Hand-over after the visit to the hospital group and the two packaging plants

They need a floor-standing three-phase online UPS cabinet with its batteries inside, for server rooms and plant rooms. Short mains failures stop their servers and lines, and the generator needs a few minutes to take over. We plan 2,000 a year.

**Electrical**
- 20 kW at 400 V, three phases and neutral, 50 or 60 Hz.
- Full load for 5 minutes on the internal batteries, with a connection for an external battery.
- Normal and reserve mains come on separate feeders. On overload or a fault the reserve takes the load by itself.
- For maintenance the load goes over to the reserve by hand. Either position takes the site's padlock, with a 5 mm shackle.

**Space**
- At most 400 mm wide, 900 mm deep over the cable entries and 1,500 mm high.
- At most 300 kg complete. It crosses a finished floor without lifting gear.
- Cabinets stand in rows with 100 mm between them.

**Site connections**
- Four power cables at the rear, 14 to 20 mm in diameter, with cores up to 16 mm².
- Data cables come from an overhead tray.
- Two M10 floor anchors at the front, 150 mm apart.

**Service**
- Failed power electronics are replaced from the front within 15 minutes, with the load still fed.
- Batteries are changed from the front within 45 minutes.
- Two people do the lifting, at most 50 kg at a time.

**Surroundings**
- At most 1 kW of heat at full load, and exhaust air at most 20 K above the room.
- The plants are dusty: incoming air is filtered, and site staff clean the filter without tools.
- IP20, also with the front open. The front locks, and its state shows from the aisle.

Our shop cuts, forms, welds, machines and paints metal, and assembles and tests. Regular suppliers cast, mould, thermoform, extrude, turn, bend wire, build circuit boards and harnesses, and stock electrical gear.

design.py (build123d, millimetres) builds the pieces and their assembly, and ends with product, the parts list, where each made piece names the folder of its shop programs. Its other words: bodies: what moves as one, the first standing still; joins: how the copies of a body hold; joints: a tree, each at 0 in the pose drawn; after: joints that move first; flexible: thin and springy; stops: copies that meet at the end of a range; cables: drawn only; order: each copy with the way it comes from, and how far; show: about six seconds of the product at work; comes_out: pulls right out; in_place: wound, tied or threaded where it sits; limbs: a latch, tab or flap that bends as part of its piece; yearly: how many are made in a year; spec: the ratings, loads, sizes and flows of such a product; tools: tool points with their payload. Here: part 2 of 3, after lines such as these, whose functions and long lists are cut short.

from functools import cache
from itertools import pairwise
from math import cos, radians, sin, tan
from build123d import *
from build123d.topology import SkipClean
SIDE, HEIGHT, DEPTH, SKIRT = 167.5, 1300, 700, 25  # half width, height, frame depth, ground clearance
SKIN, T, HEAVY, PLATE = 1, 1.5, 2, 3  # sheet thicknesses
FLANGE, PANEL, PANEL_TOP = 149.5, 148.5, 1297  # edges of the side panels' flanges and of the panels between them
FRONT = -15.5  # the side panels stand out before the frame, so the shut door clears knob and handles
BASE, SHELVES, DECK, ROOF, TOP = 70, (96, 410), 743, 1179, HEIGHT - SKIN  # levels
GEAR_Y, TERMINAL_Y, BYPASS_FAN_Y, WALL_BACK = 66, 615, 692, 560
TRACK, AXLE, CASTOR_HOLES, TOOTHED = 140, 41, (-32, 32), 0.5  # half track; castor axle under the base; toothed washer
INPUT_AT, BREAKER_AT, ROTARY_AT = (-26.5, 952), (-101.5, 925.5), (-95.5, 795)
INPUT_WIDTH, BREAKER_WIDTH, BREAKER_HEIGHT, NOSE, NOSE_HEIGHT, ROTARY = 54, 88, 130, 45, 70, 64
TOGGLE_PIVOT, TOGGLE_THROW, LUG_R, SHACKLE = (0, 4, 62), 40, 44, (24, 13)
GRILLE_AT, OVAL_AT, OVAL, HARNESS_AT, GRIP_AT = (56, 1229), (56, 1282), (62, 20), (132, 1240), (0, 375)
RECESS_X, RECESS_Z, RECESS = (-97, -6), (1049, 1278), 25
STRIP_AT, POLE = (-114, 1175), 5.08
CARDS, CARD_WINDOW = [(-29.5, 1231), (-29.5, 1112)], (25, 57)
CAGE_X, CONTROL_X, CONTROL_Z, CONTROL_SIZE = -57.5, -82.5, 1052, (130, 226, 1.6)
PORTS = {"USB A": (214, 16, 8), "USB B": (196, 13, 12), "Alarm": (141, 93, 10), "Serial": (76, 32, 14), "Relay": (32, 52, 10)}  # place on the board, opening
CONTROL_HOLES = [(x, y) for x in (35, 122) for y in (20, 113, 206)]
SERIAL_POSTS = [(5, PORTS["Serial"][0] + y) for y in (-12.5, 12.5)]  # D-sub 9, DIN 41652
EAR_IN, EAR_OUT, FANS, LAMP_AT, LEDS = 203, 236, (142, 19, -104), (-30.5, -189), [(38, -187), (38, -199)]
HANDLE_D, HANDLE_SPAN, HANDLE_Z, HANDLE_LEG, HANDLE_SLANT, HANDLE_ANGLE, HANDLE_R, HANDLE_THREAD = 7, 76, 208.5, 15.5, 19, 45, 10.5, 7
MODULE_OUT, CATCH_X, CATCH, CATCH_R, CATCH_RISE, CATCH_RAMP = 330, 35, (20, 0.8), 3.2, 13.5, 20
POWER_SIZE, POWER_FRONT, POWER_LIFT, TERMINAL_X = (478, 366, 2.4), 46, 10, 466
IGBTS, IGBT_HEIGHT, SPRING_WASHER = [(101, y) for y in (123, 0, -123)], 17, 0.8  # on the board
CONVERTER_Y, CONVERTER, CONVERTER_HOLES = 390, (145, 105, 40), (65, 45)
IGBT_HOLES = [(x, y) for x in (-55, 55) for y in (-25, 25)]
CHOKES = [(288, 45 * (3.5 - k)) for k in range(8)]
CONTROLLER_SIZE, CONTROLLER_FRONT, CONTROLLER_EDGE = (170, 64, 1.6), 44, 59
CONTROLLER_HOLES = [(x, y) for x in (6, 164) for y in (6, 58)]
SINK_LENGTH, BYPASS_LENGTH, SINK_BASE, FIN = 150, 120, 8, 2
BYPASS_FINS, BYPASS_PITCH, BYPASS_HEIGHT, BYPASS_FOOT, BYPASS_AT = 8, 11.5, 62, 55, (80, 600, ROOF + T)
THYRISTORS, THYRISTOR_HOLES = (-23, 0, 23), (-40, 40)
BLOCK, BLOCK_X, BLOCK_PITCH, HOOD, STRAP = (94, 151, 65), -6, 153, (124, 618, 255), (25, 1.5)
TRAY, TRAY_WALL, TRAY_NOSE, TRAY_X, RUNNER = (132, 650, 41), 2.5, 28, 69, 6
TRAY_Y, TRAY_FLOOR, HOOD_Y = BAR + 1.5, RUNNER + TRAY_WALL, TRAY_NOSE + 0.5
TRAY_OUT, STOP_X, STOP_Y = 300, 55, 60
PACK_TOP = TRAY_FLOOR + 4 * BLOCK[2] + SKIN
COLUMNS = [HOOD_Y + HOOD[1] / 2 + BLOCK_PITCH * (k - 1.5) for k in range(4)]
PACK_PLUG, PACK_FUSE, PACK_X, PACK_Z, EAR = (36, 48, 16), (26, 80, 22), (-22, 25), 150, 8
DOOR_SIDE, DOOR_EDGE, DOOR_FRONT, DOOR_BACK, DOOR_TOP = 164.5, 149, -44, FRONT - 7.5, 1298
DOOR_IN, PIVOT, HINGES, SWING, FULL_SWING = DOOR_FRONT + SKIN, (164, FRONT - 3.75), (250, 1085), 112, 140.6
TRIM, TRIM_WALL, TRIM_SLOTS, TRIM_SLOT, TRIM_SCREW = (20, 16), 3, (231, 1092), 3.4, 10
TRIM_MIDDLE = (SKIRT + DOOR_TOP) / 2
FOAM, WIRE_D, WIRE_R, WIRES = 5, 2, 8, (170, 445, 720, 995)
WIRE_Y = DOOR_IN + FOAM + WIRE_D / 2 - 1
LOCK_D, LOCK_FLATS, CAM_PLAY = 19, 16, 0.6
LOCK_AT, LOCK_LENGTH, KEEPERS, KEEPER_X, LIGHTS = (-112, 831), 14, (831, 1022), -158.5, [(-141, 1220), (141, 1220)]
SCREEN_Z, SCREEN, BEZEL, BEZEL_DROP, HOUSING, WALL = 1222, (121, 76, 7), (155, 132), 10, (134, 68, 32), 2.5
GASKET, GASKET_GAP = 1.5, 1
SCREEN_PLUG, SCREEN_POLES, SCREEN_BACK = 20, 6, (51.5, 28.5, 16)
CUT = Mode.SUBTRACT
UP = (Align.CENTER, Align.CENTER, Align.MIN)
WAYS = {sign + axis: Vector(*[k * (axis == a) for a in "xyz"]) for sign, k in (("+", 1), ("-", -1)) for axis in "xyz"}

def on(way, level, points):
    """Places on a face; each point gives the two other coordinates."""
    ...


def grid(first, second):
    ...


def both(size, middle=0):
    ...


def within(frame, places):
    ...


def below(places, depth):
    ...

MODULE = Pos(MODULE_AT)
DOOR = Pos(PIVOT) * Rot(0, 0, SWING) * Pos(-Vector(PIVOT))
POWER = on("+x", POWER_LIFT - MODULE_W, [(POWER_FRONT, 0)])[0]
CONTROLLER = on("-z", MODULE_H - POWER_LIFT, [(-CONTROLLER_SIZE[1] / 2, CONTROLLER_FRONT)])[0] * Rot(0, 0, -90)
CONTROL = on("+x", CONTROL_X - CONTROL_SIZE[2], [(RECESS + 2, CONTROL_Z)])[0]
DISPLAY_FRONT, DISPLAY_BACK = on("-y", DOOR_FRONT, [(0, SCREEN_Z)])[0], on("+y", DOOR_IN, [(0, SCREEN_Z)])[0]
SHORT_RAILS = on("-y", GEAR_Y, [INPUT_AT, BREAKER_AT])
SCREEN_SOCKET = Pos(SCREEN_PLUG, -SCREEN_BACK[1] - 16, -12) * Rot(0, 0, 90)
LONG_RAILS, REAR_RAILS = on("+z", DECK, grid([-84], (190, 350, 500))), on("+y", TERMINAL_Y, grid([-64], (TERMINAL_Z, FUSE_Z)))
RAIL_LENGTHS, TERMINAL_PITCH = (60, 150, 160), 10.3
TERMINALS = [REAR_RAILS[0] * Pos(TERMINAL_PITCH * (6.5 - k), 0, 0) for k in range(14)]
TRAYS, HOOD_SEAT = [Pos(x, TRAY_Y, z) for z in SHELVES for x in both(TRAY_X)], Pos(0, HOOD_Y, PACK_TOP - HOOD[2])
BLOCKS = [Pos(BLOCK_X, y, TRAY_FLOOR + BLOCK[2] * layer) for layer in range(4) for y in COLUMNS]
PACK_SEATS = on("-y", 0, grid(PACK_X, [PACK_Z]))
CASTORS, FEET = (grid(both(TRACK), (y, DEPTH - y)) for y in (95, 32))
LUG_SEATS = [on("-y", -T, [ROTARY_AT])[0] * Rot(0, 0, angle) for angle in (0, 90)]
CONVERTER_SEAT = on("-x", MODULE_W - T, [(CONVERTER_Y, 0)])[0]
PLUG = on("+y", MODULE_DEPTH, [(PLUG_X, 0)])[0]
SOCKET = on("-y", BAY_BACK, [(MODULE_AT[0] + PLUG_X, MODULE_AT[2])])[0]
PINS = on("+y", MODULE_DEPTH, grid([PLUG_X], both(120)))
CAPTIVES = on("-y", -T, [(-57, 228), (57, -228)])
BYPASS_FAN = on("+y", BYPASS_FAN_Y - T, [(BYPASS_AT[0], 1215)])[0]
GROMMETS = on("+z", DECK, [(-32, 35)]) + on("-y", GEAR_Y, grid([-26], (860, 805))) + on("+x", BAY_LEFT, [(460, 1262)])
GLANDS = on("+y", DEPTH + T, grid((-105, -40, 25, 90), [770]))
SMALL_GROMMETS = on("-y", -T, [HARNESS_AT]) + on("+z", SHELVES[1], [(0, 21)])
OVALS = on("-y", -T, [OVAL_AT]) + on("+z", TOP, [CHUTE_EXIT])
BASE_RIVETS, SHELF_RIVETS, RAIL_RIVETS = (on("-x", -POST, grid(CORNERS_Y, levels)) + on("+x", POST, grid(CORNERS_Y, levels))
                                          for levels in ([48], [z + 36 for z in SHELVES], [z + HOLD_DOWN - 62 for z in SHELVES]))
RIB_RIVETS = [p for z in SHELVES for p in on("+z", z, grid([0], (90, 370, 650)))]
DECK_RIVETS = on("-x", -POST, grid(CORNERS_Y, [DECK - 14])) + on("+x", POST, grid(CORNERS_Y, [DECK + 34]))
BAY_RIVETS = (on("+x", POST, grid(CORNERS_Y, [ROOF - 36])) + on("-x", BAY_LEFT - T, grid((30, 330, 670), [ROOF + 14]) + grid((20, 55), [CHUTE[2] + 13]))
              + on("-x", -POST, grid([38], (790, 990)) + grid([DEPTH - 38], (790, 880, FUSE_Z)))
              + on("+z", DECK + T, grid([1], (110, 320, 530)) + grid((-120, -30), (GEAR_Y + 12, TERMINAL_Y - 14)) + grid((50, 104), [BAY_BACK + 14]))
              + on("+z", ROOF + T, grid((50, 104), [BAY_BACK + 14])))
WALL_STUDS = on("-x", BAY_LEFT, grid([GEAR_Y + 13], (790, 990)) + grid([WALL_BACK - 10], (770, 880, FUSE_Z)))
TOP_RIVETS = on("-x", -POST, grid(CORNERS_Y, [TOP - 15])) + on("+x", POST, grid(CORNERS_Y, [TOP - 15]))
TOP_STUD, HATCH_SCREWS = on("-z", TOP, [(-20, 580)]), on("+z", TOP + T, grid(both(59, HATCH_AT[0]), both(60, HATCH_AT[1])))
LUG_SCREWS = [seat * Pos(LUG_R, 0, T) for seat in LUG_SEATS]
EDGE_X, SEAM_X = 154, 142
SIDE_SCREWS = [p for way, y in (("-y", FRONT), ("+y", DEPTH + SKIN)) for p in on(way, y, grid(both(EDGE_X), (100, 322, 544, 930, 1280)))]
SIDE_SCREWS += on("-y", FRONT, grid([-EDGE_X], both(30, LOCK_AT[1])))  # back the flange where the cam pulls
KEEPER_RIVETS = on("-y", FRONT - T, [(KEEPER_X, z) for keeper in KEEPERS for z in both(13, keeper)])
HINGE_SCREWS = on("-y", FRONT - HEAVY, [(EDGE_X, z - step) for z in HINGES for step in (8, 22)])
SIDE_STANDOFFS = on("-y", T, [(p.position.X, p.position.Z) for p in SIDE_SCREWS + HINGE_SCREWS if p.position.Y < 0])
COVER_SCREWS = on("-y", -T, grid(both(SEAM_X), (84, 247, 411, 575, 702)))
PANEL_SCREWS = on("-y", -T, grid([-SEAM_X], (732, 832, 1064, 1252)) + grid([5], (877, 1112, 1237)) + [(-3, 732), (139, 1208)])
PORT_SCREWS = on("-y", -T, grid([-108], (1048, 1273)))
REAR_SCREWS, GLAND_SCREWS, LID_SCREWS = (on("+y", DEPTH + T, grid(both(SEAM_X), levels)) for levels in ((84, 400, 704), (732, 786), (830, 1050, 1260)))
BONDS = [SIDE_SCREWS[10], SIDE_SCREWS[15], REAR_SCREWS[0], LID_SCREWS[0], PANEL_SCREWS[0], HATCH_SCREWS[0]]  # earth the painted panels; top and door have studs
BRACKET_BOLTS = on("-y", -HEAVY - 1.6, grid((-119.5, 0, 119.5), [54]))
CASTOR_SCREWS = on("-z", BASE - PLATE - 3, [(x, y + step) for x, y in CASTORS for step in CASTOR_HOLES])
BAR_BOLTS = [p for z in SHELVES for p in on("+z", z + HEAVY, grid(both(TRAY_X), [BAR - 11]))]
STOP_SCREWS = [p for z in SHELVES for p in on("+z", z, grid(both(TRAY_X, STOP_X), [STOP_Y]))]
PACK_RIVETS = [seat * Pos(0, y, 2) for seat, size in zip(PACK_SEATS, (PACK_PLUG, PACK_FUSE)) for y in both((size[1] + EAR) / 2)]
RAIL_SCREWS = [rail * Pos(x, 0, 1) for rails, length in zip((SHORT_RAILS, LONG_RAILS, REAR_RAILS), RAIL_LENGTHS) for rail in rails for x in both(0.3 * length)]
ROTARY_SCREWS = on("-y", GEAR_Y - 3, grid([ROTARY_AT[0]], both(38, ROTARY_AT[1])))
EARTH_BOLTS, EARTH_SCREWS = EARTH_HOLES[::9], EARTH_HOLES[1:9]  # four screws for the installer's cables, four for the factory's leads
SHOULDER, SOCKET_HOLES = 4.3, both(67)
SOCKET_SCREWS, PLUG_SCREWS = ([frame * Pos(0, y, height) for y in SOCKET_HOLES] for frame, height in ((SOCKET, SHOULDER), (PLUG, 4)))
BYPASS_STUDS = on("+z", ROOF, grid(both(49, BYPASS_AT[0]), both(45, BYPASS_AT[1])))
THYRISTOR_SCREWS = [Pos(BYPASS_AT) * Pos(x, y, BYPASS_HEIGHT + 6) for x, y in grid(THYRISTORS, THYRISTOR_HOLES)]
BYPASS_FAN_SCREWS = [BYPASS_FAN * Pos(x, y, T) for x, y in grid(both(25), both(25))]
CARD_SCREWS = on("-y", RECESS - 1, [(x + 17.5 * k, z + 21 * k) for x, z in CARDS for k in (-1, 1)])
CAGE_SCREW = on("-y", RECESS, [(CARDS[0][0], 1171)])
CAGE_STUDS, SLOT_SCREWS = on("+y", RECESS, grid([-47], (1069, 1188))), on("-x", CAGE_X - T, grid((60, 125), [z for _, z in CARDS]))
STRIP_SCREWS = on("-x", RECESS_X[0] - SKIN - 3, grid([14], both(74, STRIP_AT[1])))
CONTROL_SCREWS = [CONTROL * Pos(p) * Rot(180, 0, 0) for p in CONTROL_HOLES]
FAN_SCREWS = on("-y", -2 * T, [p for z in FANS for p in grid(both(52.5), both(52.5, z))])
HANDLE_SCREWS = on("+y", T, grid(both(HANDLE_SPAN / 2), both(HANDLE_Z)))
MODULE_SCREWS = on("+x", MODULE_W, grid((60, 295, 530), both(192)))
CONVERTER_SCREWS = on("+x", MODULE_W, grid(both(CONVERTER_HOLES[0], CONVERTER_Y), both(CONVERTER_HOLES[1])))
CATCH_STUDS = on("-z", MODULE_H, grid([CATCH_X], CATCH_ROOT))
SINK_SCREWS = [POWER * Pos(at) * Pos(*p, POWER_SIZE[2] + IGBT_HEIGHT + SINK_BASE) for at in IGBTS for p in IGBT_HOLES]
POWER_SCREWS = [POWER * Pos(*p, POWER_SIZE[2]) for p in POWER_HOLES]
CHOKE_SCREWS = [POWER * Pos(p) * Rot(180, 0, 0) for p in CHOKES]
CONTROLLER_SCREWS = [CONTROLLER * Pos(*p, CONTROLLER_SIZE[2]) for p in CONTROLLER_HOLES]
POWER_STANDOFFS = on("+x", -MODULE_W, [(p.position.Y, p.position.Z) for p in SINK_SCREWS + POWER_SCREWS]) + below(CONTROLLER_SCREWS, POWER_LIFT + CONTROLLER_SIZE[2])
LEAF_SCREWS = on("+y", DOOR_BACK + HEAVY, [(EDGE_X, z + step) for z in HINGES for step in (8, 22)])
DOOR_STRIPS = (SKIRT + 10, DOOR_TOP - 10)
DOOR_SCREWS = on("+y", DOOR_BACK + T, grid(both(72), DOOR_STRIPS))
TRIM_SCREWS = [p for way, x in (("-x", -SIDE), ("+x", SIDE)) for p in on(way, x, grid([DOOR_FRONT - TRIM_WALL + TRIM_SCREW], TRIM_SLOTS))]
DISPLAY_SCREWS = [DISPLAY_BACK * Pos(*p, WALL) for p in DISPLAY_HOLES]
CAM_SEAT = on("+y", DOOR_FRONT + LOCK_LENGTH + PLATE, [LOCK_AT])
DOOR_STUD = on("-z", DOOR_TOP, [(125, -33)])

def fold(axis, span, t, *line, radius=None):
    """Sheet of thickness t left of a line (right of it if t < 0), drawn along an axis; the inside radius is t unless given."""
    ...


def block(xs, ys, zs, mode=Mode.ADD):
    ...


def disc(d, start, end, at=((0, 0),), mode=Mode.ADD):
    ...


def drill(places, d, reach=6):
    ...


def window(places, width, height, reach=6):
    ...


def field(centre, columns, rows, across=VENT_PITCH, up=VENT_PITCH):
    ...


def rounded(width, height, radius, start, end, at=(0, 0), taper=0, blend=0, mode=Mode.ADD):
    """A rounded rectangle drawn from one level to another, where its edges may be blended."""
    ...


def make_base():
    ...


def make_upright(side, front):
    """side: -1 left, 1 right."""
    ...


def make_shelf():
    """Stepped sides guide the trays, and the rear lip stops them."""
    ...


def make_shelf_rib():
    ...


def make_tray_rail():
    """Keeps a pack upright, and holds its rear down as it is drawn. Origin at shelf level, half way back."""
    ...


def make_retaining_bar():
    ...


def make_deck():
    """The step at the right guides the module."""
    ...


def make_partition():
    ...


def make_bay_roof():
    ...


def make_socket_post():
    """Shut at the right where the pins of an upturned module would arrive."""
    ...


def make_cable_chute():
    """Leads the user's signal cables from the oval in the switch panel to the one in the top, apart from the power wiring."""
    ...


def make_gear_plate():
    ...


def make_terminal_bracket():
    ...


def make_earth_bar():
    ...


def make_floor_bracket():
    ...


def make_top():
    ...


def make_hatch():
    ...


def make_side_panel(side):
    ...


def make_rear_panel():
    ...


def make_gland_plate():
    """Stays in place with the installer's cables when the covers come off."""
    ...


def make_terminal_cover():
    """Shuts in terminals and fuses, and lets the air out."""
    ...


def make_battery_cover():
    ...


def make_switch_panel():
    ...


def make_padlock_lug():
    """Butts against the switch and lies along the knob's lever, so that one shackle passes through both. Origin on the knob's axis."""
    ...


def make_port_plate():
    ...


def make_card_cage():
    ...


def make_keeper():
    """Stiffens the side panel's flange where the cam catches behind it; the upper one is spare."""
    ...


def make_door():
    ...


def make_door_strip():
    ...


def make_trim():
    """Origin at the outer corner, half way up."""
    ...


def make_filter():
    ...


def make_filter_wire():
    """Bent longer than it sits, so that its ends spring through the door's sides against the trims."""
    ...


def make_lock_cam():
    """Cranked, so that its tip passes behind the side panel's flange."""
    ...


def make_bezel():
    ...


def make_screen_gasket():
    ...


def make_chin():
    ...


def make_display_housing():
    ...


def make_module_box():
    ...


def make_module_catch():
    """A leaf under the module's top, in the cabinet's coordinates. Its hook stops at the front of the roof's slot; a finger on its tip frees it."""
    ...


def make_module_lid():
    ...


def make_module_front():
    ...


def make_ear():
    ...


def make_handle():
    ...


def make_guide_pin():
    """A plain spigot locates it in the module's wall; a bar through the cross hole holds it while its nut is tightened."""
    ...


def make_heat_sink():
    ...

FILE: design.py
def bypass_section():
    """Base on top, fins down, a foot on each outer fin."""
    half = BYPASS_PITCH * (BYPASS_FINS - 1) / 2 + FIN / 2
    with BuildSketch() as section:
        with Locations((0, BYPASS_HEIGHT)):
            Rectangle(2 * half, SINK_BASE, align=(Align.CENTER, Align.MAX))
            with GridLocations(BYPASS_PITCH, 0, BYPASS_FINS, 1):
                Rectangle(FIN, BYPASS_HEIGHT - 3, align=(Align.CENTER, Align.MAX))
        with Locations((half - FIN, 0), (-BYPASS_FOOT, 0)):
            Rectangle(BYPASS_FOOT - half + FIN, 3, align=Align.MIN)
    return section.sketch

def make_bypass_sink():
    with BuildPart() as sink:
        extrude(Plane.XZ * bypass_section(), amount=BYPASS_LENGTH / 2, both=True)
        drill(within(Pos(BYPASS_AT).inverse(), BYPASS_STUDS), 5)
        disc(5, BYPASS_HEIGHT - SINK_BASE, BYPASS_HEIGHT, grid(THYRISTORS, THYRISTOR_HOLES), CUT)
    return sink.part


def make_power_board():
    length, width, thickness = POWER_SIZE
    with BuildPart() as board:
        block((0, length), both(width / 2), (0, thickness))
        drill(within(POWER.inverse(), below(SINK_SCREWS, IGBT_HEIGHT + SINK_BASE) + POWER_SCREWS + CHOKE_SCREWS), 4.5)
    return board.part


def make_controller():
    with BuildPart() as board:
        Box(*CONTROLLER_SIZE, align=Align.MIN)
        drill([Pos(p) for p in CONTROLLER_HOLES], 4.5)
    return board.part


def make_control_board():
    with BuildPart() as board:
        Box(*CONTROL_SIZE, align=Align.MIN)
        drill([Pos(p) for p in CONTROL_HOLES + SERIAL_POSTS], 3.2)
    return board.part


# ---------------------------------------------------------------- Battery trays

def tray_outside():
    """It slides on two runners, between which the straps pass. Three ribs meet the stop screw in the shelf, and ride over it on the way in."""
    width, length, height = TRAY
    stop = STOP_Y - TRAY_Y + TRAY_OUT + 4
    with BuildPart() as outside:
        rounded(width, length, 5, height, RUNNER, (0, length / 2), taper=1, blend=3)
        for x in both(BLOCK[0] / 2 + 5.5, BLOCK_X):
            rounded(2, length - 16, 0.8, RUNNER, 0, (x, length / 2), taper=1)
        for x in (STOP_X - 4, STOP_X, STOP_X + 4):
            for level, wide, start, end in ((RUNNER, 1.8, stop, stop + 24), (1, 1.6, stop + 0.1, stop + 6)):
                with BuildSketch(Plane.XY.offset(level)):
                    with Locations((x, (start + end) / 2)):
                        Rectangle(wide, end - start)
            loft(ruled=True)
    return outside.part


def strap_slots(level):
    return on("+z", level, grid(both((BLOCK[0] + STRAP[1]) / 2, BLOCK_X), COLUMNS))


def make_tray():
    """The blocks stand behind the cross rib; the nose is the grip for drawing it."""
    width, length, height = TRAY
    with BuildPart() as tray:
        add(tray_outside())
        for start, end in ((TRAY_WALL, TRAY_NOSE - 2), (TRAY_NOSE - 0.5, length - TRAY_WALL)):
            rounded(width - 2 * TRAY_WALL, end - start, 2.5, height, TRAY_FLOOR, (0, (start + end) / 2), taper=1, blend=0.8, mode=CUT)
        window(strap_slots(TRAY_FLOOR), 4, STRAP[0] + 2, 3)
    return tray.part

def make_hood():
    """Lies on the blocks, with its skirt inside the tray."""
    width, length, height = HOOD
    with BuildPart() as hood:
        fold("y", (2, length - 2), SKIN, (width / 2, 0), (width / 2, height), (-width / 2, height), (-width / 2, 0))
        fold("x", both(width / 2 - 2), SKIN, (length, 0), (length, height), (0, height), (0, 0))
        block((width / 2 - 10, width / 2 - 2), (0, SKIN), (58, 80), CUT)  # the leads come out beside the blocks
        window(within(HOOD_SEAT.inverse(), strap_slots(PACK_TOP)), 4, STRAP[0] + 2)
        drill(PACK_RIVETS, 3.2)
    return hood.part


# ---------------------------------------------------------------- Bought parts

@cache
def standard(name):
    """A standard fastener, to the sizes in its name."""
    kind, size = name.split()
    d, length = (*map(float, size.lstrip("M").split("x")), 0)[:2]
    with BuildPart() as part:
        if kind in ("ISO4032", "ISO7040", "ISO4017"):
            flats, height = {"ISO4032 3": (5.5, 2.4), "ISO4032 4": (7, 3.2), "ISO7040 5": (8, 6.2), "ISO4017 5": (8, 3.5), "ISO4017 8": (13, 5.3)}[f"{kind} {d:g}"]
            with BuildSketch():
                RegularPolygon(flats / 2, 6, major_radius=False)
            extrude(amount=height)
            disc(d, -length, 0) if length else disc(d, 0, height, mode=CUT)
        elif kind in ("STANDOFF", "ISO7089"):
            outside, bore, height = {4: (9, 4.3, 0.8), 8: (16, 8.4, 1.6)}[d] if kind == "ISO7089" else ({3: 4.2, 4: 7.1}[d], d, length)
            disc(outside, 0, height)
            disc(bore, 0, height, mode=CUT)
        elif kind == "STUD":
            disc(d, 0, length)
        else:
            wide, high = {"ISO7380": (1.9, 0.55), "ISO7045": (1.9, 0.8), "ISO4762": (1.75, 1), "TAPPING": (1.9, 0.83), "RIVET": (1.75, 0.6)}[kind]
            head = Cone(wide * d / 2, d * (wide / 2 - 0.3 * (kind != "ISO4762") - 0.01), high * d, align=UP)
            disc(d, -length, 0)
            if kind == "RIVET":
                add(Pos(0, 0, -length) * Rot(180, 0, 0) * head)
    return part.part


def make_castor():
    with BuildPart() as castor:
        block(both(16), both(40), (-3, 0))
        for x in both(14):
            block(both(1.5, x), both(14), (-50, -3))
        with Locations((0, 0, -AXLE)):
            Cylinder(4, 28, rotation=(0, 90, 0))
        disc(6.6, -3, 0, grid([0], CASTOR_HOLES), CUT)
    return castor.part


def make_wheel():
    with BuildPart() as wheel:
        Cylinder(25, 24, rotation=(0, 90, 0))
        fillet(wheel.edges().filter_by(GeomType.CIRCLE), 4)
        Cylinder(4.05, 24, rotation=(0, 90, 0), mode=CUT)
    return wheel.part


def make_foot():
    with BuildPart() as foot:
        Cone(17, 13, 8, align=UP)
        disc(12, 8, 74)
        with BuildSketch(Plane.XY.offset(8)):
            RegularPolygon(17 / 2, 6, major_radius=False)
        extrude(amount=8)
    return foot.part


def make_foot_nut():
    with BuildPart() as nut:
        disc(21, -7, 0)
        disc(17, 0, 2.2)
        disc(12, -7, 2.2, mode=CUT)
    return nut.part


def make_grommet(width, height, sheet, closed=False):
    """For a round or oval hole, with the sheet's face at z = 0."""
    with BuildPart() as grommet:
        for more, start, end, mode in ((4, -sheet - 1.5, -sheet, Mode.ADD), (0, -sheet, 0, Mode.ADD), (6, 0, 1.5, Mode.ADD), (-4, -sheet - 1.5, 0 if closed else 1.5, CUT)):
            with BuildSketch(Plane.XY.offset(start)):
                SlotOverall(width + more, height + more) if width > height else Circle((width + more) / 2)
            extrude(amount=end - start, mode=mode)
    return grommet.part


def make_gland():
    """Shut by a membrane until the installer's cable goes through."""
    with BuildPart() as gland:
        add(make_barrel(34, 30, 32, 12, 21))
        add(make_ring_nut(36, 21))
        disc(21, 0, 1)
    return gland.part


def make_ring(outside, bore, height):
    """A toothed or dished washer, or a round nut; teeth and dish are left off"""
    with BuildPart() as ring:
        disc(outside, 0, height)
        disc(bore, 0, height, mode=CUT)
    return ring.part


def make_shoulder_screw():
    with BuildPart() as screw:
        disc(12, 0, 2.5)
        disc(5, -SHOULDER, 0)
        disc(4, -SHOULDER - 5, 0)
    return screw.part


def make_grip():
    with BuildPart() as grip:
        rounded(104, 24, 3, 0, 1.5)
        rounded(97.6, 19.6, 1, -14, 0)
        rounded(94.6, 16.6, 1, -12.5, 1.5, mode=CUT)
        for y in both(10.1):  # barbs
            block(both(10), both(0.4, y), (-T - 1.5, -T))
    return grip.part


def make_rail(length):
    """Top-hat rail EN 60715, 35 x 7.5."""
    with BuildPart() as rail:
        with BuildSketch(Plane.YZ):
            half = [(13.5, 0), (13.5, 6.5), (17.5, 6.5), (17.5, 7.5), (12.5, 7.5), (12.5, 1)]
            Polygon(*half, *[(-y, z) for y, z in half[::-1]], align=None)
        extrude(amount=length / 2, both=True)
        disc(5.2, 0, 1, grid(both(0.3 * length), [0]), CUT)
    return rail.part


def make_device(width, height, shoulder, poles, front=0):
    """A unit that clips on the rail, with a terminal screw at both ends of each pole."""
    with BuildPart() as device:
        block(both(width / 2), both(height / 2), (3, shoulder))
        block(both(width / 2), both(17.5), (6.5, 7.5), CUT)
        block(both(width / 2), both(16.9), (3, 6.5), CUT)
        for y in (-19.75, -16.75, 16.75, 19.75):  # the catches spring
            block(both(width / 2), both(0.75, y), (3 if abs(y) > 19 else 7.5, 22), CUT)
        disc(6, shoulder - 5, shoulder, field((0, 0), poles, 2, width / poles, height - 16), CUT)
        if front:
            block(both(width / 2), both(NOSE / 2), (shoulder, front))
    return device.part


def make_breaker(width, height, levers):
    with BuildPart() as breaker:
        add(make_device(width, height, 51.5, 3, NOSE_HEIGHT))
        for x in levers:
            block(both(7.5, x), (-7, 21), (51.5, NOSE_HEIGHT), CUT)
        with Locations(TOGGLE_PIVOT):
            Cylinder(2.05, levers[-1] - levers[0] + 18, rotation=(0, 90, 0), mode=CUT)
        disc(4, NOSE_HEIGHT - 1, NOSE_HEIGHT, grid(levers, [-14]) if len(levers) > 1 else grid((-30, 20), both(12)), CUT)
    return breaker.part


def make_toggle(levers):
    span = levers[-1] - levers[0]
    with BuildPart() as toggle:
        Cylinder(2, span + 17.8, rotation=(0, 90, 0))
        for x in levers:
            with Locations((x, 0, 0)):
                Cylinder(10, 14.6, rotation=(0, 90, 0))
            block(both(7.3, x), both(2.5), (0, 18))
        block(both(span / 2 + 8), both(3), (17, 22))
    return toggle.part


def make_rotary_switch():
    with BuildPart() as switch:
        block(both(ROTARY / 2), both(44), (0, 3))
        rounded(ROTARY, ROTARY, 5, 3, NOSE_HEIGHT + 1)
        block(both(ROTARY / 2 + 5), both(8, -22), (55, NOSE_HEIGHT - 1))
        disc(8.1, 50, NOSE_HEIGHT + 1, mode=CUT)
        disc(4.5, 0, 3, grid([0], both(38)), CUT)
    return switch.part


def make_knob():
    with BuildPart() as knob:
        disc(8, -20, 0)
        disc(35, 0, 8)
        with BuildSketch(Plane.XY.offset(2)):
            with Locations((7, 0)):
                SlotOverall(48, 13)
        extrude(amount=19, taper=3)
        drill(on("-y", 0, [SHACKLE]), 6, 8)
    return knob.part


def make_fan(size, depth, pitch):
    """Air goes toward -z, from the face at z = 0."""
    with BuildPart() as fan:
        rounded(size, size, 5, -depth, 0)
        disc(size - 4, -depth, 0, mode=CUT)
        disc(0.4 * size, -depth, 3 - depth)
        for width, height in ((size - 2, 4), (4, size - 2)):
            block(both(width / 2), both(height / 2), (-depth, 3 - depth))
        disc(4, -depth, -3)
        disc(4.3, -depth, 0, grid(both(pitch / 2), both(pitch / 2)), CUT)
    return fan.part


def make_rotor(size, depth):
    with BuildPart() as rotor:
        with Locations((0, 0, -depth / 2)):
            with PolarLocations(0.3 * size, 5):
                Box(0.4 * size, depth, 1.5, rotation=(35, 0, 0))
        disc(size - 7, -depth, 0, mode=Mode.INTERSECT)
        disc(0.4 * size, 3.2 - depth, -1)
        disc(4.1, -depth, -2.8, mode=CUT)
    return rotor.part


def make_network_card():
    with BuildPart() as card:
        rounded(35, 67, 2, 0, 1)
        disc(9, 0, 1, [(17.5, 21), (-17.5, -21)])
        block(both(12), both(28), (-110, 0))
        for y in (19, -3):  # RJ45 jacks
            block(both(8, -2), both(8, y), (1, 3))
            block(both(5.95, -2), both(3.4, y), (-12, 3), CUT)
        block(both(3.5, 2), both(6, -22), (-8, 1), CUT)
        disc(3.4, 0, 1, [(17.5, 21), (-17.5, -21)], CUT)
    return card.part


def make_card_slot():
    """Guides above and below the card, and its edge connector at the back."""
    wall = CAGE_X - CARDS[0][0]
    with BuildPart() as guides:
        block((wall, 15), both(32), (-122, -7))
        block(both(12.2), both(28.2), (-110, -7), CUT)
        block((wall + 8, 15), both(24), (-110, -7), CUT)
        drill(within(on("-y", RECESS, CARDS)[0].inverse(), SLOT_SCREWS), 2.3, 10)
    return guides.part


def make_terminal_strip(poles, ears=False):
    """Wires enter along +x; it stands on z = 0."""
    with BuildPart() as strip:
        block((0, 16), both(poles * POLE / 2), (0, 8))
        with Locations(*on("-x", 0, field((0, 4), poles, 1, POLE))):
            Box(3, 4, 10, mode=CUT)
        if ears:
            block((5, 24), both(poles * POLE / 2), (-12, 8))
            block((10, 24), both(80), (-12, -9))
            disc(3.4, -12, -9, grid([17], both(74)), CUT)
        else:  # a plug, with its screws and its nose
            disc(3.4, 6.5, 8, field((7, 0), 1, poles, POLE, POLE), CUT)
            add(plug_nose(poles))
    return strip.part


def plug_nose(poles):
    """A latch on its top catches in the header."""
    with BuildPart() as nose:
        block((16, 24), both(poles * POLE / 2 - 1), (1, 6.6))
        block((21, 23), both(POLE), (6.6, 7))
    return nose.part


def make_terminal_header(poles):
    with BuildPart() as socket:
        block((16, 28), both(poles * POLE / 2), (0, 8))
        add(plug_nose(poles), mode=CUT)
    return socket.part


def make_drawer_connector(socket):
    """The flange lies on z = 0, the wires leave below it."""
    with BuildPart() as half:
        block(both(18), both(75), (0, 4))
        block(both(12), both(50), (-14, 0))
        if socket:
            block(both(17), both(55), (4, 28))
            block(both(12.2), both(50.2), (9, 28), CUT)
            chamfer(half.faces().sort_by(Axis.Z)[-1].inner_wires()[0].edges(), 3)
        else:
            block(both(12), both(50), (4, 24))
            chamfer(half.edges().group_by(Axis.Z)[-1], 2)
        disc(9 if socket else 4.5, 0, 4, grid([0], SOCKET_HOLES), CUT)
    return half.part


def make_igbt():
    with BuildPart() as igbt:
        rounded(122, 62, 3, 0, IGBT_HEIGHT)
        disc(5.5, 0, IGBT_HEIGHT, IGBT_HOLES, CUT)
    return igbt.part


def make_choke():
    with BuildPart() as choke:
        block(both(28), both(20), (0, 6))
        with Locations((0, 0, 36)):
            Cylinder(32, 38, rotation=(90, 0, 0))
            Cylinder(10, 38, rotation=(90, 0, 0), mode=CUT)
        disc(4, 0, 8, mode=CUT)
    return choke.part


def make_converter():
    with BuildPart() as converter:
        rounded(*CONVERTER[:2], 2, 0, CONVERTER[2])
        disc(3, 0, 6, grid(*map(both, CONVERTER_HOLES)), CUT)
    return converter.part


def make_thyristor():
    with BuildPart() as thyristor:
        block(both(10), both(46.5), (0, 6))
        block(both(10), both(33), (6, 30))
        disc(5.5, 0, 6, grid([0], THYRISTOR_HOLES), CUT)
    return thyristor.part


def make_battery_block():
    """Lying on its side, with two 6.3 x 0.8 tabs along its face."""
    width, length, height = BLOCK
    with BuildPart() as battery:
        Box(*BLOCK, align=UP)
        for z in both(22, height / 2):
            block((width / 2, width / 2 + 6), both(0.4, -62), both(3.15, z))
            block((width / 2 + 5.2, width / 2 + 6), (-62, -52), both(3.15, z))
    return battery.part


def make_strap():
    """Two loops, each round tray, hood and a column of blocks, and a handle between them; its buckles are left off"""
    width, t = STRAP
    with BuildPart() as strap:
        for y in both(BLOCK_PITCH / 2):
            for more, mode in ((t, Mode.ADD), (0, CUT)):
                block(both(BLOCK[0] / 2 + more), both(width / 2, y), (RUNNER - more, PACK_TOP + more), mode)
        block(both(width / 2), both(BLOCK_PITCH / 2), (PACK_TOP, PACK_TOP + t))
    return strap.part


def make_eared(width, height, depth):
    """A plug or fuse holder with two ears for rivets."""
    with BuildPart() as holder:
        rounded(width, height, 1, 0, depth)
        block(both(5), both(height / 2 + EAR), (0, 2))
        disc(3.2, 0, 2, grid([0], both((height + EAR) / 2)), CUT)
    return holder.part


def make_slab(width, height, depth):
    with BuildPart() as slab:
        rounded(width, height, 1, 0, depth)
    return slab.part


def make_screen():
    with BuildPart() as screen:
        Box(*SCREEN[:2], SCREEN[2] - GASKET_GAP, align=UP)
        block(both(SCREEN_BACK[0]), both(SCREEN_BACK[1]), (-SCREEN_BACK[2], 0))
        add(SCREEN_SOCKET * plug_nose(SCREEN_POLES), mode=CUT)
    return screen.part


def make_barrel(head, height, thread, length, bore=0, flats=0):
    """A lamp, lock or ferrule that sits in a round hole, with its head on z = 0."""
    with BuildPart() as barrel:
        disc(head, 0, height)
        chamfer(barrel.edges().group_by(Axis.Z)[-1], 1)
        disc(thread, -length, 0)
        if flats:
            for side in (-1, 1):
                block((side * flats / 2, side * thread), both(thread), (-length, 0), CUT)
        if bore:
            disc(bore, -length, height, mode=CUT)
    return barrel.part


def make_ring_nut(flats, thread):
    with BuildPart() as nut:
        with BuildSketch():
            RegularPolygon(flats / 2, 6, major_radius=False)
        extrude(amount=4)
        disc(thread, 0, 4, mode=CUT)
    return nut.part


def make_lock_barrel():
    with BuildPart() as barrel:
        disc(12, -LOCK_LENGTH, 6)
        block(both(3), both(3), (-LOCK_LENGTH - PLATE + 0.4, -LOCK_LENGTH))
        disc(4, -LOCK_LENGTH - PLATE, -4, mode=CUT)
        block(both(0.8), both(4), (0, 6), CUT)
    return barrel.part


def make_led():
    with BuildPart() as led:
        disc(3, 0, 5.1)
        fillet(led.edges().group_by(Axis.Z)[-1], 1.4)
        disc(3.8, 0, 1)
        block(both(1.5), both(0.25), (-4, 0))
    return led.part


def make_hinge_leaf(on_door):
    """Lift-off hinge: the frame's leaf carries the pin, and the door's leaf stands on it."""
    span, face, k = ((0, 30), DOOR_BACK, 1) if on_door else ((-30, 0), FRONT - HEAVY, -1)
    with BuildPart() as leaf:
        block((FLANGE + 0.5, PIVOT[0]), (face, face + HEAVY), span)
        disc(7, *span, [PIVOT])
        disc(4.1 if on_door else 4, 0, 22 + on_door, [PIVOT], CUT if on_door else Mode.ADD)
        drill(on("-y", face, grid([EDGE_X], (8 * k, 22 * k))), 4.5)
    return leaf.part


def make_cable_clip():
    with BuildPart() as clip:
        block(both(12), both(12), (0, 2))
        block(both(9), both(6), (0, 30))
        block(both(7.5), both(6), (2, 28.5), CUT)
    return clip.part


def make_buffer():
    with BuildPart() as buffer:
        disc(10, DOOR_BACK - FRONT, 0)
    return buffer.part


# ---------------------------------------------------------------- Assembly

def bonded(places):
    """Seats of screws, some of which stand on a toothed washer."""
    return [place * Pos(0, 0, TOOTHED * (place in BONDS)) for place in places]


M3, M4_SHORT, M4, M4_LONG, M5 = "ISO7380 M3x6", "ISO7380 M4x6", "ISO7380 M4x8", "ISO7380 M4x10", "ISO4017 M5x10"
CAM_SCREW, FAN_SCREW = "Cam screw, thread lock", "TAPPING 5.5x13"
FASTENERS = {
    "Base rivet": ("RIVET 4x4.5", BASE_RIVETS), "Shelf rivet": ("RIVET 4x3.5", SHELF_RIVETS), "Rib rivet": ("RIVET 4x3.5", RIB_RIVETS), "Rail rivet": ("RIVET 4x3", RAIL_RIVETS),
    "Pack rivet": ("RIVET 3x3", [tray * HOOD_SEAT * p for tray in TRAYS for p in PACK_RIVETS]), "Stop screw": ("ISO4762 M5x6", STOP_SCREWS), "Deck rivet": ("RIVET 4x3", DECK_RIVETS),
    "Bay rivet": ("RIVET 4x3", BAY_RIVETS), "Top rivet": ("RIVET 4x3", TOP_RIVETS), "Lug screw": (M4_SHORT, LUG_SCREWS[:1]),
    "Top stud": ("STUD M4x10", TOP_STUD), "Top nut": ("ISO4032 M4", below(TOP_STUD, -T)), "Hatch screw": (M4_SHORT, bonded(HATCH_SCREWS)),
    "Keeper rivet": ("RIVET 3x2.5", KEEPER_RIVETS), "Wall stud": ("STUD M4x10", WALL_STUDS), "Wall nut": ("ISO4032 M4", below(WALL_STUDS, -2 * T)),
    "Castor screw": ("ISO7380 M6x10", CASTOR_SCREWS), "Gland plate screw": (M4_SHORT, GLAND_SCREWS),
    "Bracket bolt": ("ISO4017 M8x12", BRACKET_BOLTS), "Bracket washer": ("ISO7089 M8", below(BRACKET_BOLTS, 1.6)),
    "Side screw": (M4_SHORT, bonded(SIDE_SCREWS)), "Side standoff": ("STANDOFF M4x16", SIDE_STANDOFFS), "Hinge screw": (M4, HINGE_SCREWS), "Cover screw": (M4_SHORT, COVER_SCREWS),
    "Panel screw": (M4_SHORT, bonded(PANEL_SCREWS)), "Port screw": (M4_SHORT, PORT_SCREWS), "Rear screw": (M4_SHORT, bonded(REAR_SCREWS)),
    "Terminal cover screw": (M4_SHORT, bonded(LID_SCREWS)), "Bar bolt": (M5, BAR_BOLTS), "Earth bolt": (M5, EARTH_BOLTS), "Earth screw": (M5, EARTH_SCREWS),
    "Rail screw": (M4_SHORT, RAIL_SCREWS), "Rotary screw": (M4, ROTARY_SCREWS),
    "Cage stud": ("STUD M3x6", CAGE_STUDS), "Cage nut": ("ISO4032 M3", below(CAGE_STUDS, -SKIN - T)), "Slot screw": ("TAPPING 2.9x9.5", SLOT_SCREWS),
    "Bypass stud": ("STUD M4x10", BYPASS_STUDS), "Bypass nut": ("ISO4032 M4", below(BYPASS_STUDS, -T - 3)),
    "Thyristor screw": ("ISO4762 M5x16", THYRISTOR_SCREWS), "Bypass fan screw": (FAN_SCREW, BYPASS_FAN_SCREWS),
    "Card screw": (M3, CARD_SCREWS + CAGE_SCREW), "Strip screw": (M3, STRIP_SCREWS), "Control screw": (M3, CONTROL_SCREWS),
    "Control standoff": ("STANDOFF M3x25", below(CONTROL_SCREWS, CAGE_X - CONTROL_X + CONTROL_SIZE[2])),

    **{name: (kind, within(MODULE, places)) for name, (kind, places) in {
        "Fan screw": (FAN_SCREW, FAN_SCREWS), "Handle screw": (M4_LONG, HANDLE_SCREWS), "Lid screw": (M3, MODULE_SCREWS),
        "Plug screw": (M4, PLUG_SCREWS), "Pin nut": ("ISO7040 M5", [p * Rot(180, 0, 0) for p in below(PINS, T)]),
        "Catch stud": ("STUD M3x6", CATCH_STUDS), "Catch nut": ("ISO4032 M3", below(CATCH_STUDS, -T - CATCH[1])), "Converter screw": (M3, CONVERTER_SCREWS), "Choke screw": (M4, CHOKE_SCREWS),
        "Sink screw": ("ISO4762 M4x35", below(SINK_SCREWS, -SPRING_WASHER)), "Board screw": (M4, POWER_SCREWS), "Controller screw": (M4, CONTROLLER_SCREWS), "Board standoff": ("STANDOFF M4x10", POWER_STANDOFFS)}.items()},
    **{name: (kind, within(DOOR, places)) for name, (kind, places) in {
        CAM_SCREW: (M4_LONG, below(CAM_SEAT, -0.8)), "Cam washer": ("ISO7089 M4", CAM_SEAT),
        "Leaf screw": (M4_SHORT, LEAF_SCREWS), "Door screw": (M3, DOOR_SCREWS), "Trim screw": (M3, TRIM_SCREWS),
        "Display screw": ("TAPPING 2.9x9.5", DISPLAY_SCREWS), "Earth stud": ("STUD M4x10", DOOR_STUD), "Earth nut": ("ISO4032 M4", below(DOOR_STUD, -SKIN))}.items()},
}
FAN_SEATS = within(MODULE, on("-y", -T, grid([0], FANS)))
BYPASS_FAN_SEAT = BYPASS_FAN * Pos(0, 0, -25) * Rot(180, 0, 0)
ROTARY_SEAT = on("-y", GEAR_Y, [ROTARY_AT])[0]
LAMP = MODULE * on("-y", -2 * T, [LAMP_AT])[0]
LOCK = DOOR * on("-y", DOOR_FRONT, [LOCK_AT])[0]
TRANSDUCERS, CONTACTOR = [LONG_RAILS[0] * Pos(x, 0, 0) for x in both(37)], LONG_RAILS[1] * Pos(-43, 0, 0)
SUPPLY, TRIGGER = (LONG_RAILS[2] * Pos(x, 0, 0) for x in (-50, 28))
FUSES, SUPPLY_FUSE, BATTERY_FUSES = (REAR_RAILS[1] * Pos(x, 0, 0) for x in (32, -17, -53))
END_CLAMPS = [REAR_RAILS[0] * Pos(x, 0, 0) for x in both(7 * TERMINAL_PITCH + 3.15)]
HOODS = [tray * HOOD_SEAT for tray in TRAYS]
ALARM, RELAY = (CONTROL * Pos(-15, PORTS[port][0], CONTROL_SIZE[2]) for port in ("Alarm", "Relay"))
WHEELS = [Pos(*p, BASE - PLATE - AXLE) for p in CASTORS]
INPUT_LEVERS, BREAKER_LEVERS = (-18, 0, 18), (0,)
ON = Pos(TOGGLE_PIVOT) * Rot(-TOGGLE_THROW, 0, 0)
HALF_TURN = Rot(0, 180, 0)


def placed(part, places):
    return [place * part for place in places]


def fasteners(name):
    return placed(standard(FASTENERS[name][0]), FASTENERS[name][1])


if __name__ == "__main__":
    assembly = Compound(children=[
        Location() * make_base(),  # Base-1
        Location() * make_upright(-1, True),  # Front left upright-1
        Location() * make_upright(1, True),  # Front right upright-1
        Location() * make_upright(-1, False),  # Rear left upright-1
        Location() * make_upright(1, False),  # Rear right upright-1
        *placed(make_shelf(), [Pos(0, 0, z) for z in SHELVES]),  # Shelf
        *placed(make_shelf_rib(), [Pos(0, 0, z) for z in SHELVES]),  # Shelf rib
        *placed(make_tray_rail(), [Pos(0, DEPTH / 2, z) * Rot(0, 0, turn) for z in SHELVES for turn in (180, 0)]),  # Tray rail
        *placed(make_retaining_bar(), [Pos(0, 0, z) for z in SHELVES]),  # Retaining bar
        Location() * make_deck(),  # Deck-1
        Location() * make_partition(),  # Partition-1
        Location() * make_bay_roof(),  # Bay roof-1
        Location() * make_socket_post(),  # Socket post-1
        Location() * make_cable_chute(),  # Cable chute-1
        Location() * make_gear_plate(),  # Gear plate-1
        Location() * make_terminal_bracket(),  # Terminal bracket-1
        Location() * make_earth_bar(),  # Earth bar-1
        Location() * make_floor_bracket(),  # Floor bracket-1
        Location() * make_top(),  # Top-1
        Location() * make_hatch(),  # Hatch-1
        Location() * make_side_panel(-1),  # Left panel-1
        Location() * make_side_panel(1),  # Right panel-1
        Location() * make_rear_panel(),  # Rear panel-1
        Location() * make_gland_plate(),  # Gland plate-1
        Location() * make_terminal_cover(),  # Terminal cover-1
        Location() * make_battery_cover(),  # Battery cover-1
        Location() * make_switch_panel(),  # Switch panel-1
        LUG_SEATS[0] * make_padlock_lug(),  # Padlock lug-1
        Location() * make_port_plate(),  # Port plate-1
        Location() * make_card_cage(),  # Card cage-1
        *placed(make_keeper(), [Pos(0, 0, z) for z in KEEPERS]),  # Keeper
        CONTROL * make_control_board(),  # Control board-1
        Pos(BYPASS_AT) * make_bypass_sink(),  # Bypass heat sink-1
        *placed(make_tray(), TRAYS),  # Battery tray
        *placed(make_hood(), HOODS),  # Battery hood
        *placed(make_battery_block(), [tray * place for tray in TRAYS for place in BLOCKS]),  # Battery block
        *placed(make_strap(), [tray * Pos(BLOCK_X, y + BLOCK_PITCH / 2, 0) for tray in TRAYS for y in COLUMNS[::2]]),  # Battery strap
        *placed(make_eared(*PACK_PLUG), [hood * PACK_SEATS[0] for hood in HOODS]),  # Battery plug
        *placed(make_eared(*PACK_FUSE), [hood * PACK_SEATS[1] for hood in HOODS]),  # Pack fuse
        *placed(make_castor(), on("+z", BASE - PLATE, CASTORS)),  # Castor
        *placed(make_wheel(), WHEELS),  # Castor wheel
        *placed(make_foot(), on("+z", 0, FEET)),  # Foot
        *placed(make_foot_nut(), on("+z", BASE - PLATE, FEET)),  # Foot nut
        *placed(make_grommet(30, 30, T), GROMMETS),  # Grommet
        *placed(make_grommet(20, 20, HEAVY), SMALL_GROMMETS),  # Small grommet
        *placed(make_gland(), GLANDS),  # Cable gland
        *placed(make_ring_nut(36, 32), below(GLANDS, T + 4)),  # Gland nut
        *placed(make_ring(8, 4.3, TOOTHED), BONDS),  # Toothed washer
        *placed(make_grommet(*OVAL, T, closed=True), OVALS),  # Oval grommet
        on("-y", -T, [GRIP_AT])[0] * make_grip(),  # Grip-1
        *placed(make_rail(RAIL_LENGTHS[0]), SHORT_RAILS),  # Short rail
        *placed(make_rail(RAIL_LENGTHS[1]), LONG_RAILS),  # Long rail
        *placed(make_rail(RAIL_LENGTHS[2]), REAR_RAILS),  # Rear rail
        SHORT_RAILS[0] * make_breaker(INPUT_WIDTH, 82, INPUT_LEVERS),  # Input switch-1
        SHORT_RAILS[0] * ON * make_toggle(INPUT_LEVERS),  # Input toggle-1
        SHORT_RAILS[1] * make_breaker(BREAKER_WIDTH, BREAKER_HEIGHT, BREAKER_LEVERS),  # Battery breaker-1
        SHORT_RAILS[1] * ON * make_toggle(BREAKER_LEVERS),  # Battery toggle-1
        ROTARY_SEAT * make_rotary_switch(),  # Bypass switch-1
        ROTARY_SEAT * Pos(0, 0, NOSE_HEIGHT + 1) * make_knob(),  # Bypass knob-1
        *placed(make_device(72, 90, 44, 3, 60), TRANSDUCERS),  # Transducer
        SUPPLY * make_device(40, 90, 100, 2),  # Auxiliary supply-1
        SUPPLY_FUSE * make_device(17.5, 80, 44, 1, 60),  # Auxiliary fuse-1
        TRIGGER * make_device(72, 90, 44, 6, 60),  # Trigger unit-1
        CONTACTOR * make_device(45, 85, 70, 3, 90),  # Backfeed contactor-1
        FUSES * make_device(79.5, 106, 56, 3, 78),  # Bypass fuses-1
        BATTERY_FUSES * make_device(53, 106, 56, 2, 78),  # External battery fuses-1
        *placed(make_device(10.2, 56, 50, 1), TERMINALS),  # Power terminal
        *placed(make_device(6.2, 48, 35, 1), END_CLAMPS),  # End clamp
        *placed(make_thyristor(), [Pos(BYPASS_AT) * Pos(x, 0, BYPASS_HEIGHT) for x in THYRISTORS]),  # Thyristor pair
        BYPASS_FAN_SEAT * make_fan(60, 25, 50),  # Bypass fan-1
        BYPASS_FAN_SEAT * make_rotor(60, 25),  # Bypass fan rotor-1
        SOCKET * make_drawer_connector(True),  # Drawer socket-1
        *placed(make_shoulder_screw(), SOCKET_SCREWS),  # Socket screw
        *placed(make_network_card(), on("-y", RECESS, CARDS)),  # Network card
        *placed(make_card_slot(), on("-y", RECESS, CARDS)),  # Card slot
        ALARM * make_terminal_strip(18),  # Alarm terminals-1
        ALARM * make_terminal_header(18),  # Alarm header-1
        RELAY * make_terminal_strip(10),  # Relay terminals-1
        RELAY * make_terminal_header(10),  # Relay header-1
        on("-x", STRIP_AT[0] + 4, [(-3, STRIP_AT[1])])[0] * make_terminal_strip(26, ears=True),  # Parallel terminals-1
        *placed(make_hinge_leaf(False), [Pos(0, 0, z) for z in HINGES]),  # Frame leaf
        MODULE * make_module_box(),  # Module box-1
        Location() * make_module_catch(),  # Module catch-1
        MODULE * make_module_lid(),  # Module lid-1
        MODULE * make_module_front(),  # Module front-1
        *placed(make_ear(), [MODULE, MODULE * HALF_TURN]),  # Module ear
        *placed(make_handle(), [MODULE * turn * on("-y", -2 * T, [(0, HANDLE_Z)])[0] for turn in (Location(), HALF_TURN)]),  # Handle
        *placed(make_guide_pin(), within(MODULE, PINS)),  # Guide pin
        MODULE * POWER * make_power_board(),  # Power board-1
        MODULE * CONTROLLER * make_controller(),  # Module controller-1
        *placed(make_igbt(), [MODULE * POWER * Pos(*p, POWER_SIZE[2]) for p in IGBTS]),  # IGBT module
        *placed(make_heat_sink(), [MODULE * POWER * Pos(*p, POWER_SIZE[2] + IGBT_HEIGHT) for p in IGBTS]),  # Heat sink
        *placed(make_choke(), [MODULE * POWER * Pos(*p, POWER_SIZE[2]) for p in CHOKES]),  # Choke
        MODULE * CONVERTER_SEAT * make_converter(),  # Link converter-1
        *placed(make_ring(7, 4.3, SPRING_WASHER), within(MODULE, SINK_SCREWS)),  # Spring washer
        *placed(make_fan(120, 38, 105), FAN_SEATS),  # Fan
        *placed(make_rotor(120, 38), FAN_SEATS),  # Fan rotor
        MODULE * PLUG * make_drawer_connector(False),  # Drawer plug-1
        LAMP * make_barrel(30, 4, 22, 34),  # Ready lamp-1
        LAMP * Pos(0, 0, -T - 4) * make_ring(27, 22, 4),  # Lamp nut-1
        *placed(make_led(), within(MODULE, on("-y", 1 - T, LEDS))),  # Status LED
        *placed(make_barrel(9.5, 5, 6.5, T, 5), within(MODULE, CAPTIVES)),  # Captive ferrule
        *placed(make_barrel(9, 4, 4, 10), below(within(MODULE, CAPTIVES), -5)),  # Captive screw
        DOOR * make_door(),  # Door-1
        *placed(make_door_strip(), [DOOR * Pos(0, 0, z) for z in DOOR_STRIPS]),  # Door strip
        *placed(make_trim(), [DOOR * Pos(k * SIDE, DOOR_FRONT - TRIM_WALL, TRIM_MIDDLE) * Rot(0, 90 - 90 * k, 0) for k in (1, -1)]),  # Door trim
        DOOR * make_filter(),  # Filter-1
        *placed(make_filter_wire(), within(DOOR, on("-y", WIRE_Y, grid([0], WIRES)))),  # Filter wire
        DOOR * DISPLAY_FRONT * make_bezel(),  # Display bezel-1
        DOOR * DISPLAY_FRONT * Pos(0, -62, SCREEN[2] + WALL) * make_chin(),  # Display chin-1
        DOOR * DISPLAY_FRONT * make_screen(),  # Touch screen-1
        DOOR * DISPLAY_FRONT * SCREEN_SOCKET * make_terminal_strip(SCREEN_POLES),  # Screen plug-1
        DOOR * DISPLAY_FRONT * Pos(0, 0, SCREEN[2] - GASKET_GAP) * make_screen_gasket(),  # Screen gasket-1
        DOOR * DISPLAY_BACK * make_display_housing(),  # Display housing-1
        *placed(make_slab(12, 135, 3), within(DOOR, on("-y", DOOR_FRONT, LIGHTS))),  # Light bar
        LOCK * make_barrel(28, 6, LOCK_D, LOCK_LENGTH - 0.1, 12.1, LOCK_FLATS),  # Lock-1
        LOCK * make_lock_barrel(),  # Lock barrel-1

        LOCK * make_lock_cam(),  # Lock cam-1
        LOCK * Pos(0, 0, -SKIN - 4) * make_ring_nut(22, LOCK_D),  # Lock nut-1
        *placed(make_hinge_leaf(True), [DOOR * Pos(0, 0, z) for z in HINGES]),  # Door leaf
        *placed(make_cable_clip(), within(DOOR, on("+y", DOOR_IN, grid([135], (1165, 1245))))),  # Cable clip
        *placed(make_buffer(), within(DOOR, on("-y", DOOR_BACK, grid([-156], (180, 1180))))),  # Buffer
        *fasteners("Base rivet"),  # Base rivet
        *fasteners("Shelf rivet"),  # Shelf rivet
        *fasteners("Wall stud"),  # Wall stud
        *fasteners("Wall nut"),  # Wall nut
        *fasteners("Rib rivet"),  # Rib rivet
        *fasteners("Deck rivet"),  # Deck rivet
        *fasteners("Bay rivet"),  # Bay rivet
        *fasteners("Top rivet"),  # Top rivet
        *fasteners("Rail rivet"),  # Rail rivet
        *fasteners("Pack rivet"),  # Pack rivet
        *fasteners("Stop screw"),  # Stop screw
        *fasteners("Lug screw"),  # Lug screw
        *fasteners("Top stud"),  # Top stud
        *fasteners("Top nut"),  # Top nut
        *fasteners("Hatch screw"),  # Hatch screw
        *fasteners("Gland plate screw"),  # Gland plate screw
        *fasteners("Cage stud"),  # Cage stud
        *fasteners("Cage nut"),  # Cage nut
        *fasteners("Slot screw"),  # Slot screw
        *fasteners("Castor screw"),  # Castor screw
        *fasteners("Bracket bolt"),  # Bracket bolt
        *fasteners("Bracket washer"),  # Bracket washer
        *fasteners("Side screw"),  # Side screw
        *fasteners("Side standoff"),  # Side standoff
        *fasteners("Keeper rivet"),  # Keeper rivet
        *fasteners("Hinge screw"),  # Hinge screw
        *fasteners("Cover screw"),  # Cover screw
        *fasteners("Panel screw"),  # Panel screw
        *fasteners("Port screw"),  # Port screw
        *fasteners("Rear screw"),  # Rear screw
        *fasteners("Terminal cover screw"),  # Terminal cover screw
        *fasteners("Bar bolt"),  # Bar bolt
        *fasteners("Earth bolt"),  # Earth bolt
        *fasteners("Earth screw"),  # Earth screw
        *fasteners("Rail screw"),  # Rail screw
        *fasteners("Rotary screw"),  # Rotary screw
        *fasteners("Bypass stud"),  # Bypass stud
        *fasteners("Bypass nut"),  # Bypass nut
        *fasteners("Thyristor screw"),  # Thyristor screw
        *fasteners("Bypass fan screw"),  # Bypass fan screw
        *fasteners("Card screw"),  # Card screw
        *fasteners("Strip screw"),  # Strip screw
        *fasteners("Control screw"),  # Control screw
        *fasteners("Control standoff"),  # Control standoff
        *fasteners("Fan screw"),  # Fan screw
        *fasteners("Handle screw"),  # Handle screw
        *fasteners("Lid screw"),  # Lid screw
        *fasteners("Plug screw"),  # Plug screw
        *fasteners("Pin nut"),  # Pin nut
        *fasteners("Catch stud"),  # Catch stud
        *fasteners("Catch nut"),  # Catch nut
        *fasteners("Converter screw"),  # Converter screw
        *fasteners("Choke screw"),  # Choke screw
        *fasteners("Sink screw"),  # Sink screw
        *fasteners("Board screw"),  # Board screw
        *fasteners("Controller screw"),  # Controller screw
        *fasteners("Board standoff"),  # Board standoff
        *fasteners(CAM_SCREW),  # Cam screw, thread lock
        *fasteners("Cam washer"),  # Cam washer
        *fasteners("Leaf screw"),  # Leaf screw
        *fasteners("Door screw"),  # Door screw
        *fasteners("Trim screw"),  # Trim screw
        *fasteners("Display screw"),  # Display screw
        *fasteners("Earth stud"),  # Earth stud
        *fasteners("Earth nut"),  # Earth nut
    ])


def copies(piece, count=1, first=1):
    return [f"{piece}-{k}" for k in range(first, first + count)]


def made(piece, material, finish):
    return {piece: {"folder": piece.lower().replace(" ", "_"), "material": material, "finish": finish}}


def bought(name, finish, material, grams, **more):
    return {"bought": name, "finish": finish, "material": material, "grams": grams, **more}


def thread(male, d, pitch, start, end):
    return {"male": male, "d": d, "pitch": pitch, "from": [0, 0, start], "to": [0, 0, end]}


def way_of(place):
    return [round(v, 6) for v in Plane(place).z_dir]


def put(way, travel, *names):
    return [{"put": names, "from": WAYS.get(way, way) if isinstance(way, str) else way, "travel": travel}]


def drive(piece, sign=1):
    """A step for each way that these fasteners come from."""
    ways = {}
    for name, place in zip(copies(piece, len(FASTENERS[piece][1])), FASTENERS[piece][1]):
        ways.setdefault(tuple(sign * v + 0 for v in way_of(place)), []).append(name)
    return [step for way, names in ways.items() for step in put(way, 40 if piece == "Sink screw" else 16, *names)]


def group(name, way, travel, *steps):
    return [{"group": name, "steps": sum(steps, [])}, *put(way, travel, "@" + name)]


def hinge(name, on_body, place, axis=None, **more):
    return {"name": name, "type": "hinge", "on": on_body, "moves": name, "at": place.position, "axis": axis or way_of(place), **more}


def all_of(*pieces):
    return [name for piece in pieces for name in (copies(*piece) if isinstance(piece, tuple) else copies(piece, len(FASTENERS[piece][1]) if piece in FASTENERS else 1))]


def lead(d, colour, points, bodies=("frame",)):
    """A wire through points; the last body named carries all the remaining ones."""
    points = [Vector(p) for p in points]
    ways = [(b - a).normalized() for a, b in zip(points[:1] + points, points[1:] + points[-1:])]
    return {"d": d, "finish": colour + " plastic", "through": [[bodies[min(k, len(bodies) - 1)], p, way] for k, (p, way) in enumerate(zip(points, ways))]}
